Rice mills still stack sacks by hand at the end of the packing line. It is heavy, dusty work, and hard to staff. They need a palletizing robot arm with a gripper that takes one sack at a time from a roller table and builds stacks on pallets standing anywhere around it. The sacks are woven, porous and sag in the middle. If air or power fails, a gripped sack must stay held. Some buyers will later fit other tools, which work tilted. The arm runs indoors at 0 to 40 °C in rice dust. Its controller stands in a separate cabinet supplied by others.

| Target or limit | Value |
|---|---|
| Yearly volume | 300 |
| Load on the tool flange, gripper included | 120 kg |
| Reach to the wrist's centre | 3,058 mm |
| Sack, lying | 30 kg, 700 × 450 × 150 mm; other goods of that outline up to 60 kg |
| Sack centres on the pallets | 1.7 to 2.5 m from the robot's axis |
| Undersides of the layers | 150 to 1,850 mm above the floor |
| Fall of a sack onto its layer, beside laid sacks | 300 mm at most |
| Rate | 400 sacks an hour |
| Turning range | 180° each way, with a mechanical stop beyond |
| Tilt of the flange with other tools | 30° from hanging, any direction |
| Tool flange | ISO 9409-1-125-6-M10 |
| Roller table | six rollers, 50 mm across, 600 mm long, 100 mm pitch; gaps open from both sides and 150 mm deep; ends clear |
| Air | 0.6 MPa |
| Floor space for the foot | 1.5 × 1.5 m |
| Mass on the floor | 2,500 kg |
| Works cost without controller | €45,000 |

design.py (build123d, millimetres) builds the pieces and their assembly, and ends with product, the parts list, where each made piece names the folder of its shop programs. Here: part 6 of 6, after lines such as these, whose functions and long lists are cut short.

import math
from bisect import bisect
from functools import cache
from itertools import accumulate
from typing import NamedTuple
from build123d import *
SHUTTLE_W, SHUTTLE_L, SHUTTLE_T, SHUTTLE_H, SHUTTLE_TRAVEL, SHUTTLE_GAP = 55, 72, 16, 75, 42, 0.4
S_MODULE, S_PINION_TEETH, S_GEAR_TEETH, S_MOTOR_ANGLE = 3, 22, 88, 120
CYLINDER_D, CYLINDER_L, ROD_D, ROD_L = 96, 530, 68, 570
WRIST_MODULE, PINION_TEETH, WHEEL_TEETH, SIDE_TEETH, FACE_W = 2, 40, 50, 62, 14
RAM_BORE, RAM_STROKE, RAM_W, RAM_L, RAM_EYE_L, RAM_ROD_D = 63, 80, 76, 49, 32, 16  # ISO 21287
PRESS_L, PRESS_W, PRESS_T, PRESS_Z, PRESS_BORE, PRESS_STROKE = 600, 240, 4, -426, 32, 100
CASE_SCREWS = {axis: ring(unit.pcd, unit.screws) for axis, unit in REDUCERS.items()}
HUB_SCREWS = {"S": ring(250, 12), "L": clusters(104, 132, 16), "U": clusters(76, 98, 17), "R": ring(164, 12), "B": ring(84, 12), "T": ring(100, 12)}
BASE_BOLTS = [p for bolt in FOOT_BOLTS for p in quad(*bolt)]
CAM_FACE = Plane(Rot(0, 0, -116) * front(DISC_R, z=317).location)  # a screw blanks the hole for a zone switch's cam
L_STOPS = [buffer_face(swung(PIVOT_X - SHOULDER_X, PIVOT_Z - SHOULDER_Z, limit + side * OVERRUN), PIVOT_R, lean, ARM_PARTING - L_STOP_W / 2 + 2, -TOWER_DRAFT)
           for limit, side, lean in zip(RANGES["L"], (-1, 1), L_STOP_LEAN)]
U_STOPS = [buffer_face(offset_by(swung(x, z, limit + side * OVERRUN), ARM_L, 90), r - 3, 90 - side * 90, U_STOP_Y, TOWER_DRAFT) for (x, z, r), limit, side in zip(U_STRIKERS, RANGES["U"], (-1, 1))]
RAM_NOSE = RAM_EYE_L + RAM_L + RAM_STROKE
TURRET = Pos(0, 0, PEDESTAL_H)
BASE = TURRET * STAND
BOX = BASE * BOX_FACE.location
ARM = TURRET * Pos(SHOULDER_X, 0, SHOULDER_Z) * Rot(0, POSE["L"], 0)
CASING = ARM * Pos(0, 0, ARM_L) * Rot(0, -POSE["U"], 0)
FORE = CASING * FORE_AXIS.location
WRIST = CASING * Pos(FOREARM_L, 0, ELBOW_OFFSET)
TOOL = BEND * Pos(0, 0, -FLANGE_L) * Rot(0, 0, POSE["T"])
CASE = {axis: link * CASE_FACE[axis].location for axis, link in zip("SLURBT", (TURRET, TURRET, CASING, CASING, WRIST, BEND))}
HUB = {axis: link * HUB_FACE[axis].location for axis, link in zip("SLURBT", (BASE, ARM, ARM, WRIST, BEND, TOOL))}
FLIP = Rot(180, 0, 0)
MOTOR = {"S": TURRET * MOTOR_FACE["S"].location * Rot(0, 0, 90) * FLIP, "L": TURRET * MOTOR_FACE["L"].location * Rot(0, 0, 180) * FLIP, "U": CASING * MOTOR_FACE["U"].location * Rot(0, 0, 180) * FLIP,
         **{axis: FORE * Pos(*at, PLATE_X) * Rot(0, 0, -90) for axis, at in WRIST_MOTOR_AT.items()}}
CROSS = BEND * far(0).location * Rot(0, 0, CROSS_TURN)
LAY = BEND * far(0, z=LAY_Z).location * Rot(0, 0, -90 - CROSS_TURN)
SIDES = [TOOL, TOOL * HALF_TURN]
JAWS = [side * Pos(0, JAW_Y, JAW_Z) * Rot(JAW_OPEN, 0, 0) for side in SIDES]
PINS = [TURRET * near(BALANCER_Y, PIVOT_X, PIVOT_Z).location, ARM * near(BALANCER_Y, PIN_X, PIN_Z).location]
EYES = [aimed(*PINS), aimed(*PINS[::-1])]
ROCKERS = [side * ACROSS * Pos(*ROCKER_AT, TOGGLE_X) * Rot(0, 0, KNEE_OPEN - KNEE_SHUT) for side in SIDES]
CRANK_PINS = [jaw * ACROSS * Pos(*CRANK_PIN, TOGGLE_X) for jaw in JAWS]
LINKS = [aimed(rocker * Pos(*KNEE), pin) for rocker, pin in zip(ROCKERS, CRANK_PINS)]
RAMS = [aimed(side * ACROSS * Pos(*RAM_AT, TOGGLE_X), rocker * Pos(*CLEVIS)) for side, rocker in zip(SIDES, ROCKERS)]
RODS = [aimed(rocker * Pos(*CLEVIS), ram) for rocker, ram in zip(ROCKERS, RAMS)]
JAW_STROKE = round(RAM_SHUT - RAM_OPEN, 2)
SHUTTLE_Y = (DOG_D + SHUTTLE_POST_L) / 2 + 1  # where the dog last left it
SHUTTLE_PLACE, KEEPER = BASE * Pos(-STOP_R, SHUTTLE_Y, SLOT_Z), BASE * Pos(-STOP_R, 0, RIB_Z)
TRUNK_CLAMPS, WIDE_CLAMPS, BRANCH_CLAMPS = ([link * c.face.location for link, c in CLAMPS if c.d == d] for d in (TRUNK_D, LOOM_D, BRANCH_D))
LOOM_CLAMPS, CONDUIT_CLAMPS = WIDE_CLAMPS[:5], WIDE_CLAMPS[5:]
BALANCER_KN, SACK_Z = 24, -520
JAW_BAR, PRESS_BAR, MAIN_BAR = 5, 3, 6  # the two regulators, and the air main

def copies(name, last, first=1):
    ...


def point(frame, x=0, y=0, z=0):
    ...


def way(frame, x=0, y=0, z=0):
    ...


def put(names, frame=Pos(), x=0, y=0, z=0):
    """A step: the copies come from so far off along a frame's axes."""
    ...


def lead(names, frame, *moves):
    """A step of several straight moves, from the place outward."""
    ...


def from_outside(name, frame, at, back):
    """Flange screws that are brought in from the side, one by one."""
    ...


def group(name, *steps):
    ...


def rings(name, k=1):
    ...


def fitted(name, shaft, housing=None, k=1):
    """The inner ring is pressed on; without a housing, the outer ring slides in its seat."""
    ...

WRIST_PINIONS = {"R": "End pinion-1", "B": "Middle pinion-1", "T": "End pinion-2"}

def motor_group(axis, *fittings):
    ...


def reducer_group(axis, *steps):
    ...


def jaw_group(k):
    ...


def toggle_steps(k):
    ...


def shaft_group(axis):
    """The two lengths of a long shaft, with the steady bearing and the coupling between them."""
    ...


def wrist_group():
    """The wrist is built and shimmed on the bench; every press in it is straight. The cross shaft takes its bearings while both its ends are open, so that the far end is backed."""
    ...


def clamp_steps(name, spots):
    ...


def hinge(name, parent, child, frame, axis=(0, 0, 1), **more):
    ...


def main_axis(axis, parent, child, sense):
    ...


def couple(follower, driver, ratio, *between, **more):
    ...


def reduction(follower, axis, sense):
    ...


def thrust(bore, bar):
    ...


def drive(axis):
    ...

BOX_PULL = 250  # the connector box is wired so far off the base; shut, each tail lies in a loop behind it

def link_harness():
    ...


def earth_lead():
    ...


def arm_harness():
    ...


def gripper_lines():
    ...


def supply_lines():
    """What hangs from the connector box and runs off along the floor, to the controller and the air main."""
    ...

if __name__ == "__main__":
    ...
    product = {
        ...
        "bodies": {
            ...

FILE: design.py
            "U motor": ["U reducer input-1", "Main motor rotor-2", "Input gear screw-2"],
            "wrist": ["R reducer carrier-1", *copies("R hub screw", 12), "R hub seal-1", "B reducer case-1", *copies("B case screw", 24), "B case seal-1", "Wrist base-1",
                "Neck bearing outer ring-1", "Cartridge-1", *copies("Cartridge screw", 4), "Neck circlip-1", "Wrist cover seal-1", "Wrist cover-1", *copies("Wrist cover screw", 8), "Wrist grease plug-1",
                "Cover bearing outer ring-1", "Tail bearing outer ring-1", *copies("Taper plug", 4, 3)],
            "R shaft": ["R reducer input-1", "R shaft-1", "R wheel-1", *copies("Forearm bearing inner ring", 2), "B hub bearing outer ring-1", "B steady bearing outer ring-1"],
            "bend": ["B reducer carrier-1", *copies("B hub screw", 12), "B hub seal-1", "T reducer case-1", *copies("T case screw", 16), "T case seal-1", "Cross bearing outer ring-1",
                "Bend housing-1", "Mitre bearing outer ring-1", "Lay bearing outer ring-1", "Cross retainer-1", "Lay retainer-1", "Taper plug-5", *copies("Retainer screw", 8), "Bend grease plug-1", "Side gasket-1",
                "Side cover-1", *copies("Side cover screw", 8)],
            "B input": ["B reducer input-1", "Mitre spacer-2", "Large right mitre gear-1"],
            "tool": ["T reducer carrier-1", *copies("T hub screw", 12), "T hub seal-1", "Tool flange-1", "Dowel-1", "Adapter-1", *copies("Adapter screw", 6), "Table-1",
                *copies("Table screw", 8), *copies("Frame screw", 12), *copies("End plate", 2), *copies("End cover", 2), *copies("Pivot cover", 4), *copies("End cover screw", 20),
                *copies("Pivot bearing outer ring", 4), *copies("Cheek", 4), *copies("Cheek screw", 12), *copies("Jaw stop screw", 2), *copies("Cheek pin", 4), *copies("Pin clip", 4),
                "Press cylinder body-1", "Valve island-1",
                *copies("Valve island screw", 2), "Hose post-1", *copies("Hose post screw", 2), "Conduit clamp-3", *copies("Conduit clamp screw", 6, 5)],
            "T input": ["T reducer input-1", "Input key-1", "Mitre shim-4", "Small right mitre gear-2"],
            "S motor": ["Main motor rotor-1", "S pinion-1", "S pinion washer-1", "S pinion screw-1"],
            "R motor": ["Wrist motor rotor-1", "End pinion-1", "Pinion washer-1", "Pinion screw-1"],
            "B motor": ["Wrist motor rotor-2", "Middle pinion-1", "Pinion washer-2", "Pinion screw-2"],
            "T motor": ["Wrist motor rotor-3", "End pinion-2", "Pinion washer-3", "Pinion screw-3"],
            "B cage": ["Wrist motor bearing-4"],
            "T cage 1": ["Wrist motor bearing-7"],
            "T cage 2": ["Wrist motor bearing-8"],
            "balancer": ["Balancer cylinder-1", "Eye bearing outer ring-1", "Lower cap-1", *copies("Lower cap screw", 4)],
            "balancer rod": ["Balancer rod-1", "Eye bearing outer ring-2", "Upper cap-1", *copies("Upper cap screw", 4)],
            "B shaft": [*copies("B shaft", 2), *copies("B coupling", 2), "B wheel-1", "B quill-1", "Needle bearing-1", "Mitre spacer-1", "Large left mitre gear-1", "B hub bearing inner ring-1",
                "B steady bearing inner ring-1", "Neck bearing inner ring-1", "Tail bearing inner ring-1", "T hub bearing outer ring-1", *copies("T steady bearing outer ring", 3)],
            "T shaft": [*copies("T shaft", 2), *copies("T coupling", 2), "T wheel-1", "Shaft end washer-1", "Shaft end screw-1", "T spindle-1", "Spindle key-1", "Mitre shim-1",
                "Small left mitre gear-1", "Plate bearing inner ring-1", "T hub bearing inner ring-1", *copies("T steady bearing inner ring", 3)],
            "thrust cage": ["Thrust bearing-1"],
            "cross shaft": ["Small right mitre gear-1", "Mitre shim-3", "Cross shaft-1", *copies("Cross shaft key", 2), "Cover bearing inner ring-1", "Cross bearing inner ring-1",
                "Cross spacer-1", "Side gear-1", "Side gear washer-1", "Side gear screw-1"],
            "lay shaft": ["Small left mitre gear-2", "Mitre shim-2", "Lay shaft-1", *copies("Lay shaft key", 2), "Mitre bearing inner ring-1", "Lay bearing inner ring-1",
                "Lay spacer-1", "Side gear-2", "Side gear washer-2", "Side gear screw-2"],
            "jaw 1": ["Pivot shaft-1", *copies("Pivot bearing inner ring", 2), *copies("Swing arm", 2), "Crank-1", *copies("Jaw set screw", 3), "Jaw bar-1",
                *copies("Jaw bar screw", 6), *copies("Finger", 7), *copies("Finger screw", 14), *copies("Long tine", 4), *copies("Short tine", 3), *copies("Tine screw", 14),
                "Apron-1", *copies("Apron screw", 7), "Toggle bush-5"],
            "jaw 2": ["Pivot shaft-2", *copies("Pivot bearing inner ring", 4, 3), *copies("Swing arm", 4, 3), "Crank-2", *copies("Jaw set screw", 6, 4),
                "Jaw bar-2", *copies("Jaw bar screw", 12, 7), *copies("Finger", 14, 8), *copies("Finger screw", 28, 15), *copies("Long tine", 7, 5), *copies("Short tine", 7, 4),
                *copies("Tine screw", 28, 15), "Apron-2", *copies("Apron screw", 14, 8), "Toggle bush-6"],
            "ram 1": ["Jaw cylinder barrel-1"],
            "ram 2": ["Jaw cylinder barrel-2"],
            "rod 1": ["Jaw cylinder rod-1", "Clevis pin-1", "Pin clip-9"],
            "rod 2": ["Jaw cylinder rod-2", "Clevis pin-2", "Pin clip-10"],
            "rocker 1": ["Rocker-1", "Toggle bush-1", "Toggle bush-3", "Clevis bush-1"],
            "rocker 2": ["Rocker-2", "Toggle bush-2", "Toggle bush-4", "Clevis bush-2"],
            "links 1": ["Link-1", "Link-2", "Link pin-1", "Link pin-3", "Pin clip-5", "Pin clip-7"],
            "links 2": ["Link-3", "Link-4", "Link pin-2", "Link pin-4", "Pin clip-6", "Pin clip-8"],
            "press": ["Press cylinder rods-1", "Press plate-1", *copies("Press plate screw", 4)],
        },
        # Cap screws are of class 12.9, and their washers of 300 HV. They and the set screws go in with thread locker, which has no join here
        "joins": [
            ["Column-1", "Floor plate-1", "weld"], ["Top plate-1", "Column-1", "weld"],  # MAG fillet welds
            *([gusset, other, "weld"] for gusset in copies("Gusset", 4) for other in ("Column-1", "Floor plate-1", "Top plate-1")),
            ["Lip seal-1", "Turret-1", "press"], ["Core plug-1", "Turret-1", "press"], *([plug, "Lower arm-1", "press"] for plug in copies("Core plug", 4, 2)),
            ["Balancer pin-1", "Turret-1", "press"], ["Balancer pin-2", "Lower arm-1", "press"], ["Dowel-1", "Tool flange-1", "press"],
            *([dowel, "Casing-1", "press"] for dowel in copies("Motor plate dowel", 2)),
            ["Neck circlip-1", "Cartridge-1", "snap"], ["Tube liner-1", "Cable tube-1", "press"], *([name, "Keeper-1", "glue"] for name in copies("Crush tube", 2)),
            # Splines or keys carry the torque of the gears and couplings below; the press centres each and keeps it on its shoulder.
            *([f"{axis} wheel-1", f"{axis} shaft-1", "press"] for axis in "RBT"), ["S pinion-1", "Main motor rotor-1", "press"],
            *([pinion, f"Wrist motor rotor-{k}", "press"] for k, pinion in enumerate(WRIST_PINIONS.values(), 1)),
            *([f"{axis} coupling-1", f"{axis} shaft-{k}", how] for axis in "BT" for k, how in ((1, "glue"), (2, "press"))), ["B coupling-2", "B quill-1", "press"], ["T coupling-2", "T spindle-1", "press"],
            ["Large left mitre gear-1", "B quill-1", "press"], ["Large right mitre gear-1", "B reducer input-1", "press"], ["Small left mitre gear-1", "T spindle-1", "press"],
            ["Small right mitre gear-1", "Cross shaft-1", "press"], ["Small left mitre gear-2", "Lay shaft-1", "press"], ["Small right mitre gear-2", "T reducer input-1", "press"],
            ["Needle bearing-1", "B quill-1", "press"],
            *fitted("Eye bearing", "Balancer pin-1", "Balancer cylinder-1"), *fitted("Eye bearing", "Balancer pin-2", "Balancer rod-1", 2),
            *fitted("Forearm bearing", "R shaft-1", "Forearm-1"), *fitted("Forearm bearing", "R shaft-1", k=2), *fitted("Plate bearing", "T wheel-1"), *fitted("T hub bearing", "T wheel-1"),
            *fitted("B hub bearing", "B wheel-1"), *fitted("B steady bearing", "B shaft-1"),
            *(join for k, shaft in enumerate(("T shaft-1", "T shaft-2", "T spindle-1"), 1) for join in fitted("T steady bearing", shaft, k=k)),
            *fitted("Neck bearing", "B quill-1", "Cartridge-1"), *fitted("Tail bearing", "B quill-1"), *fitted("Cover bearing", "Cross shaft-1"), *fitted("Cross bearing", "Cross shaft-1"),
            *fitted("Mitre bearing", "Lay shaft-1"), *fitted("Lay bearing", "Lay shaft-1"),
            *([name, f"{lever}-{k}", "press"] for k in (1, 2) for name, lever in (
                (f"Toggle bush-{k}", "Rocker"), (f"Toggle bush-{k + 2}", "Rocker"), (f"Clevis bush-{k}", "Rocker"), (f"Toggle bush-{k + 4}", "Crank"))),
            *([clip, pin, "snap"] for clip, pin in zip(copies("Pin clip", 10), copies("Cheek pin", 4) + copies("Link pin", 4) + copies("Clevis pin", 2))),
            *(join for k, end in enumerate((1, 2, 2, 1), 1) for join in fitted("Pivot bearing", f"Pivot shaft-{(k + 1) // 2}", f"End plate-{end}", k))],

        "joints": [
            # The bare arm's ranges, kept by the controller; stops stand just beyond those of S, L and U. With this gripper and hose pack, R, B and T are released with their soft limits set.
            main_axis("S", "frame", "turret", -1), main_axis("L", "turret", "arm", -1), main_axis("U", "arm", "casing", 1),
            main_axis("R", "casing", "wrist", 1), main_axis("B", "wrist", "bend", -1), main_axis("T", "bend", "tool", -1),
            hinge("S gear", "turret", "S gear", CASE["S"]),
            {"name": "shuttle", "type": "slide", "on": "frame", "moves": "shuttle", "at": point(SHUTTLE_PLACE, z=SHUTTLE_T / 2), "axis": way(BASE, y=1),
             "range": [side * SHUTTLE_TRAVEL - SHUTTLE_Y for side in (-1, 1)]},
            hinge("B motor with R", "casing", "B cage", MOTOR["B"]), hinge("T motor with R", "casing", "T cage 1", MOTOR["T"]), hinge("T motor with B", "T cage 1", "T cage 2", MOTOR["T"]),
            hinge("T shaft with B", "wrist", "thrust cage", HUB["R"]),
            *(hinge(f"{axis} motor", parent, f"{axis} motor", MOTOR[axis]) for axis, parent in zip("SLURBT", ("turret", "turret", "casing", "casing", "B cage", "T cage 2"))),
            hinge("R shaft", "casing", "R shaft", CASE["R"]), hinge("B shaft", "wrist", "B shaft", HUB["R"]), hinge("T shaft", "thrust cage", "T shaft", HUB["R"]),
            hinge("B input", "wrist", "B input", CASE["B"]), hinge("cross shaft", "bend", "cross shaft", CROSS), hinge("lay shaft", "bend", "lay shaft", LAY), hinge("T input", "bend", "T input", CASE["T"]),
            hinge("balancer", "turret", "balancer", EYES[0]),
            {"name": "balancer rod", "type": "slide", "on": "balancer", "moves": "balancer rod", "at": point(EYES[0], CYLINDER_L), "axis": way(EYES[0], 1), "range": [-280, 20]},
            *(joint for k in (1, 2) for joint in (
                hinge(f"jaw {k}", "tool", f"jaw {k}", JAWS[k - 1], (-1, 0, 0)), hinge(f"ram {k}", "tool", f"ram {k}", RAMS[k - 1]),
                hinge(f"rocker {k}", "tool", f"rocker {k}", ROCKERS[k - 1]), hinge(f"links {k}", f"rocker {k}", f"links {k}", LINKS[k - 1]),
                {"name": f"rod {k}", "type": "slide", "on": f"ram {k}", "moves": f"rod {k}", "at": point(RAMS[k - 1], RAM_NOSE), "axis": way(RAMS[k - 1], 1), "range": [0, JAW_STROKE]})),
            {"name": "press", "type": "slide", "on": "tool", "moves": "press", "at": point(TOOL, z=PRESS_Z), "axis": way(TOOL, z=-1), "range": [0, PRESS_STROKE]}],
        "loops": [{"between": ["balancer rod", "arm"], "at": point(PINS[1]), "axis": way(PINS[1], z=1)},
                  *({"between": [f"{first} {k}", f"{second} {k}"], "at": point(pin), "axis": way(pin, z=1)}
                    for first, second, pins in (("rod", "rocker", RODS), ("links", "jaw", CRANK_PINS)) for k, pin in enumerate(pins, 1))],
        "stops": [*({"joint": f"rod {k}", "at": JAW_STROKE, "between": [f"Rocker-{k}", f"Jaw stop screw-{k}"]} for k in (1, 2)),
                  # An opening jaw brings 2.5 J into its cylinder's rear cushion.
                  *({"joint": f"rod {k}", "at": 0, "between": [f"Jaw cylinder rod-{k}", f"Jaw cylinder barrel-{k}"]} for k in (1, 2)),
                  *({"joint": "shuttle", "at": side * SHUTTLE_TRAVEL - SHUTTLE_Y, "between": ["Shuttle-1", f"Crush tube-{k}"]} for k, side in ((1, 1), (2, -1)))],
        "followers": [{"joint": "shuttle", "between": ["Shuttle-1", "Stop dog-1"], "pushed": True}],
        "couples": [
            reduction("S gear", "S", 1), couple("S motor", "S gear", -S_GEAR_TEETH / S_PINION_TEETH, "S pinion-1", "S reducer input-1"), reduction("L motor", "L", -1), reduction("U motor", "U", -1),
            reduction("R shaft", "R", 1), couple("R motor", "R shaft", -WHEEL_TEETH / PINION_TEETH, "End pinion-1", "R wheel-1"),
            reduction("B input", "B", -1), couple("B shaft", "B input", 1, "Large left mitre gear-1", "Large right mitre gear-1"), couple("B motor", "B shaft", -WHEEL_TEETH / PINION_TEETH, "Middle pinion-1", "B wheel-1"),
            reduction("T input", "T", -1), couple("lay shaft", "T input", -1, "Small left mitre gear-2", "Small right mitre gear-2"), couple("cross shaft", "lay shaft", -1, *copies("Side gear", 2)),
            couple("T shaft", "cross shaft", 1, "Small left mitre gear-1", "Small right mitre gear-1"), couple("T motor", "T shaft", -WHEEL_TEETH / PINION_TEETH, "End pinion-2", "T wheel-1"),
            couple("B motor with R", "R", -WHEEL_TEETH / PINION_TEETH, "Middle pinion-1", "B wheel-1"), couple("T motor with R", "R", -WHEEL_TEETH / PINION_TEETH, "End pinion-2", "T wheel-1"),
            couple("T shaft with B", "B", -1, "Small left mitre gear-1", "Small right mitre gear-1"), couple("T motor with B", "T shaft with B", -WHEEL_TEETH / PINION_TEETH, "End pinion-2", "T wheel-1")],
        # L: with the full load, the most that the balancer leaves to the drive anywhere in the range is 7200 N m. U holds 4430 at most.
        # T's motor turns with R as well as with B
        # Jaws: 70 kg at 1.5 g and the press ask 290 N m of each. The toggle, 3 degrees past centre, leads that into its stop; the cylinder gives 100 N m or more all along the stroke.
        "drives": [*map(drive, "SLURBT"),
                   *({"joint": f"rod {k}", "by": [f"Jaw cylinder barrel-{k}", f"Jaw cylinder rod-{k}"], "speed": 200,
                      "rated": int(thrust(RAM_BORE, JAW_BAR)), "peak": int(thrust(RAM_BORE, MAIN_BAR))} for k in (1, 2)),  # a fifteenth less in opening
                   {"joint": "press", "by": ["Press cylinder body-1", "Press cylinder rods-1"], "rated": int(thrust(PRESS_BORE, PRESS_BAR)), "peak": int(thrust(PRESS_BORE, MAIN_BAR)), "speed": 300}],
        "tools": [{"on": "Tool flange-1", "at": point(TOOL, z=SACK_Z), "payload_kg": 70}],  # a sack between tines and press plate; with the gripper's own 50, the arm's rated 120
        # Supply rails, all from the controller's cabinet, which also holds the six servo drives and the stop circuit that cuts them:
        #   400 V three-phase from one drive for each motor, which trips on overload, 26 A for L, 21 A for S and U and 7.5 A for R, B and T: power cable, socket 2, arm harness, M40 and M23 plugs
        #   earth, by the same way to each motor, and from socket 2 to the stud in the base
        #   24 V, 1 A from each drive's brake output, by the same way; the brakes close without it
        #   5 V, 0.8 A and a serial pair from each drive's encoder input: encoder cable, socket 1, encoder board (fused 1.5 A), arm harness, M17 plugs
        #   3.6 V, 0.14 mA from the cell on the encoder board, behind a resistor and a diode, which keeps the turn counts; a spare cell on a second header keeps them while it is changed
        #   24 V, 0.2 A, four outputs and three inputs: gripper cable, signal socket, arm harness, valve island; the jaw cylinders' switches report that both toggles are locked, or that both jaws are open
        #   air from a filtered main: a regulator and a hose each for the jaws and the press; the toggles keep the jaws shut without power or air
        "harnesses": [link_harness(), earth_lead(), arm_harness(), *gripper_lines(), *supply_lines()],
        "order": [
            put("Floor plate-1"), put("Column-1", z=100), put(copies("Gusset", 4), z=1200), put("Top plate-1", z=100), put(copies("Anchor", 16), z=100),
            reducer_group("S", put("S grease seal-1", z=-20)), *map(reducer_group, "LUR"),
            group("keeper", put("Keeper-1"), put(copies("Crush tube", 2), z=50)),
            group("base", put("Base-1"), put(["Shuttle-1", "Nose screw-1"], z=120), put("@keeper", z=80), put(copies("Keeper screw", 12), z=80), put("Taper plug-1", BASE, y=40)),
            group("swing", put("Turret-1"), put(["Lip seal-1", "Stop dog-1"], z=-100), put("Stop dog screw-1", z=-110), put("@S reducer", z=-100), put(copies("S case screw", 16), z=-120),
                  put("Cable tube-1", z=-250), put("@base", z=-200), put(copies("S hub screw", 12), z=-200), put("Turret blanking screw-1", CAM_FACE.location, z=30)),
            put("@swing", z=100), *from_outside("Base bolt", BASE, BASE_BOLTS, 70), put("Tube liner-1", z=300), put("Core plug-1", y=30), put("Turret grease plug-1", z=30), put("Turret grease plug-2", y=40),
            put("Balancer pin-1", y=-80), put("Pin set screw-1", x=50), put("Cable guide-1", y=-200), put([*copies("Guard screw", 4, 3), "Turret grease plug-3"], z=40),
            motor_group("S", "S pinion-1", "S pinion washer-1", "S pinion screw-1"), put("@S motor", z=500), put(copies("S motor screw", 4), z=300), lead("Lifting lug-1", TURRET, (-10, 0, 0), (0, 4, 0), (0, 0, 300)), put(copies("Lifting lug screw", 3), y=60),
            put("@L reducer", y=-300), put(copies("L case screw", 16), y=-100),
            group("lower arm", put("Lower arm-1"), *(put(f"Buffer-{k}", ARM * face.location, z=30) for k, face in enumerate(L_STOPS + U_STOPS, 1))),
            put("@lower arm", y=-300), put(copies("L hub screw", 21), y=-120), put(copies("Core plug", 4, 2), y=30), put("Balancer pin-2", y=-80), put("Pin set screw-2", ARM, x=30),
            put("Guard-1", y=-200), put(copies("Guard screw", 2), z=40),
            motor_group("L", "L reducer input-1", "Input gear screw-1"), put("@L motor", y=250), put(copies("L motor screw", 4), y=300),
            group("elbow", put("Casing-1"), put("@U reducer", y=-200), put(copies("U case screw", 16), y=-160), put(["Casing grease plug-1", *copies("Casing blanking screw", 2)], y=-30), put(copies("Casing grease plug", 3, 2), y=30)),
            put("@elbow", y=120), put(copies("U hub screw", 21), y=-120), put(copies("Arm grease plug", 2), y=-60),
            motor_group("U", "U reducer input-1", "Input gear screw-2"), put("@U motor", y=250), put(copies("U motor screw", 4), y=300),
            group("balancer", put("Balancer cylinder-1"), put("Balancer rod-1", EYES[0], x=200)), put("@balancer", y=-100), put(rings("Eye bearing"), y=-60), put(rings("Eye bearing", 2), y=-60),
            put(copies("Pin washer", 2), y=-40), put(copies("Pin screw", 2), y=-60), put(["Lower cap-1", "Upper cap-1"], y=-40), put(copies("Lower cap screw", 4) + copies("Upper cap screw", 4), y=-40),
            shaft_group("B"), shaft_group("T"), group("B wheel", put("B wheel-1"), put(rings("B hub bearing"), FORE, z=50)),
            group("T wheel", put("T wheel-1"), put(rings("T hub bearing"), FORE, z=40), put(rings("Plate bearing"), FORE, z=-20)),
            group("forearm", put("Forearm-1"), put(rings("Forearm bearing"), FORE, z=-40), put("R shaft-1", FORE, z=1100), put(rings("Forearm bearing", 2), FORE, z=100), put("R wheel-1", FORE, z=-90),
                  put("@R reducer", FORE, z=100), *from_outside("R case washer", FORE * FLIP, CASE_SCREWS["R"], 10), *from_outside("R case screw", FORE * FLIP, CASE_SCREWS["R"], 34),
                  put("@B shaft", FORE, z=1250), put("@B wheel", FORE, z=-70), put("@T shaft", FORE, z=1250), put("@T wheel", FORE, z=-60),
                  put("Shaft end washer-1", FORE, z=-20), put("Shaft end screw-1", FORE, z=-30), put("Forearm plug-1", FORE, x=60), put("Taper plug-2", FORE, y=40)),
            put("Forearm seal-1", FORE, z=60), put("@forearm", FORE, z=220), put(copies("Forearm washer", 12), FORE, z=60), put(copies("Forearm screw", 12), FORE, z=60),
            put(copies("Equipment screw", 2), CASING, z=30),
            put(copies("Motor plate dowel", 2), FORE, z=-20), group("motor plate", put("Motor plate-1"), put("Motor plate seal-1", FORE, z=20)),
            lead("@motor plate", CASING, (-12, 0, 0), (0, 0, 320)), put(copies("Motor plate screw", 8), FORE, z=-50),
            *(step for k, axis in ((3, "T"), (2, "B"), (1, "R")) for step in (motor_group(axis, WRIST_PINIONS[axis], f"Pinion washer-{k}", f"Pinion screw-{k}"), put(f"@{axis} motor", FORE, z=-100))),
            put(copies("Wrist motor washer", 12), FORE, z=-220), put(copies("Wrist motor screw", 12), FORE, z=-220),
            wrist_group(), put("@wrist", WRIST, x=120), *from_outside("R hub screw", HUB["R"], HUB_SCREWS["R"], 34), put("Adapter-1", z=-30), put(copies("Adapter screw", 6), z=-160),
            jaw_group(1), jaw_group(2),
            group("gripper", put("End plate-1"), put("@jaw 1", TOOL, x=-30), put("@jaw 2", TOOL, x=-30), put("End plate-2", TOOL, x=-120), put("Table-1", z=60), put(copies("Jaw stop screw", 2), z=-80),
                  put(["Press cylinder body-1", "Press cylinder rods-1"], z=-100), put(copies("Frame screw", 12), z=50),
                  *toggle_steps(1), *toggle_steps(2),
                  *(step for k, side in enumerate(SIDES, 1) for step in (
                      put([f"End cover-{k}", *copies("Pivot cover", 2 * k, 2 * k - 1)], side, x=30), put(copies("End cover screw", 10 * k, 10 * k - 9), side, x=30))),
                  put(["Valve island-1", "Hose post-1"], z=40), put(copies("Valve island screw", 2) + copies("Hose post screw", 2), z=90)),
            put("@gripper", z=-150), put(copies("Table screw", 8), z=-60), put("Press plate-1", z=-60), put(copies("Press plate screw", 4), z=-30),
            group("hanger", put("Loom hanger-1"), *clamp_steps("Trunk clamp", TRUNK_CLAMPS)), put("@hanger", BOX, z=150), put([*copies("Hanger screw", 2), "Earth stud-1"], BOX, z=150), put("Box gasket-1", BOX, z=20),
            put("Loom rail-1", y=-20), put(copies("Rail screw", 3), y=-30), put(copies("Bracket post", 2), y=-30), put("Elbow bracket-1", y=-30), put(copies("Elbow bracket screw", 2), y=-30),
            group("hose plate", put("Hose plate-1"), *clamp_steps("Branch clamp", BRANCH_CLAMPS)[-2:]),
            put("@hose plate", y=60), put(copies("Hose plate screw", 2), y=30), *clamp_steps("Loom clamp", LOOM_CLAMPS), *clamp_steps("Conduit clamp", CONDUIT_CLAMPS), *clamp_steps("Branch clamp", BRANCH_CLAMPS[:-1]),
            group("connector box", put("Connector box-1"), put("Encoder board-1", BOX, z=-100), put(copies("Board screw", 4), BOX, z=-100), put(copies("Cable socket", 2), BOX, z=40),
                  put(copies("Socket screw", 8), BOX, z=50), put([*copies("Air bulkhead", 2), "Signal socket-1"], BOX, z=40), put("Blanking plug-1", BOX, x=30)),
            put("@connector box", BOX, z=BOX_PULL), put(copies("Box screw", 4), BOX, z=120), put("Hatch gasket-1", BOX, x=-20), put("Hatch-1", BOX, x=-20), put(copies("Hatch screw", 6), BOX, x=-30),
            put("Regulator bracket-1", BOX, z=60), put(copies("Regulator bracket screw", 2), BOX, z=120),
            put(copies("Air regulator", 2), BOX, x=30), put(copies("Regulator screw", 4), BOX, x=70), put(copies("Cable hood", 2), BOX, z=100)],
        "show": [
            {"move": {"L": 28, "U": -30, "B": 58}, "seconds": 1.3}, {"move": {"rod 1": JAW_STROKE, "rod 2": JAW_STROKE, "press": 55}, "seconds": 0.6},
            {"move": {"L": 0, "U": 0, "B": 0, "S": 35, "R": 12}, "seconds": 1.1}, {"move": {"S": 95, "L": 36, "U": -12, "B": 48, "R": 0, "T": -60}, "seconds": 1.4},
            {"move": {"rod 1": 0, "rod 2": 0, "press": 0}, "seconds": 0.6}, {"move": {"S": 0, "L": 0, "U": 0, "B": 0, "T": 0}, "seconds": 1.5}],
        "spec": {"grams": 2000000,  # the arm's 1090 kg, with an estimate of 910 for pedestal and gripper
                 "loads": [{"on": f"Balancer pin-{k}", "newtons": 1000 * BALANCER_KN, "at": point(eye), "way": way(eye, -1)} for k, eye in enumerate(EYES, 1)]},
        "stands": False, "mounted": ["Floor plate-1", *copies("Anchor", 16)]}
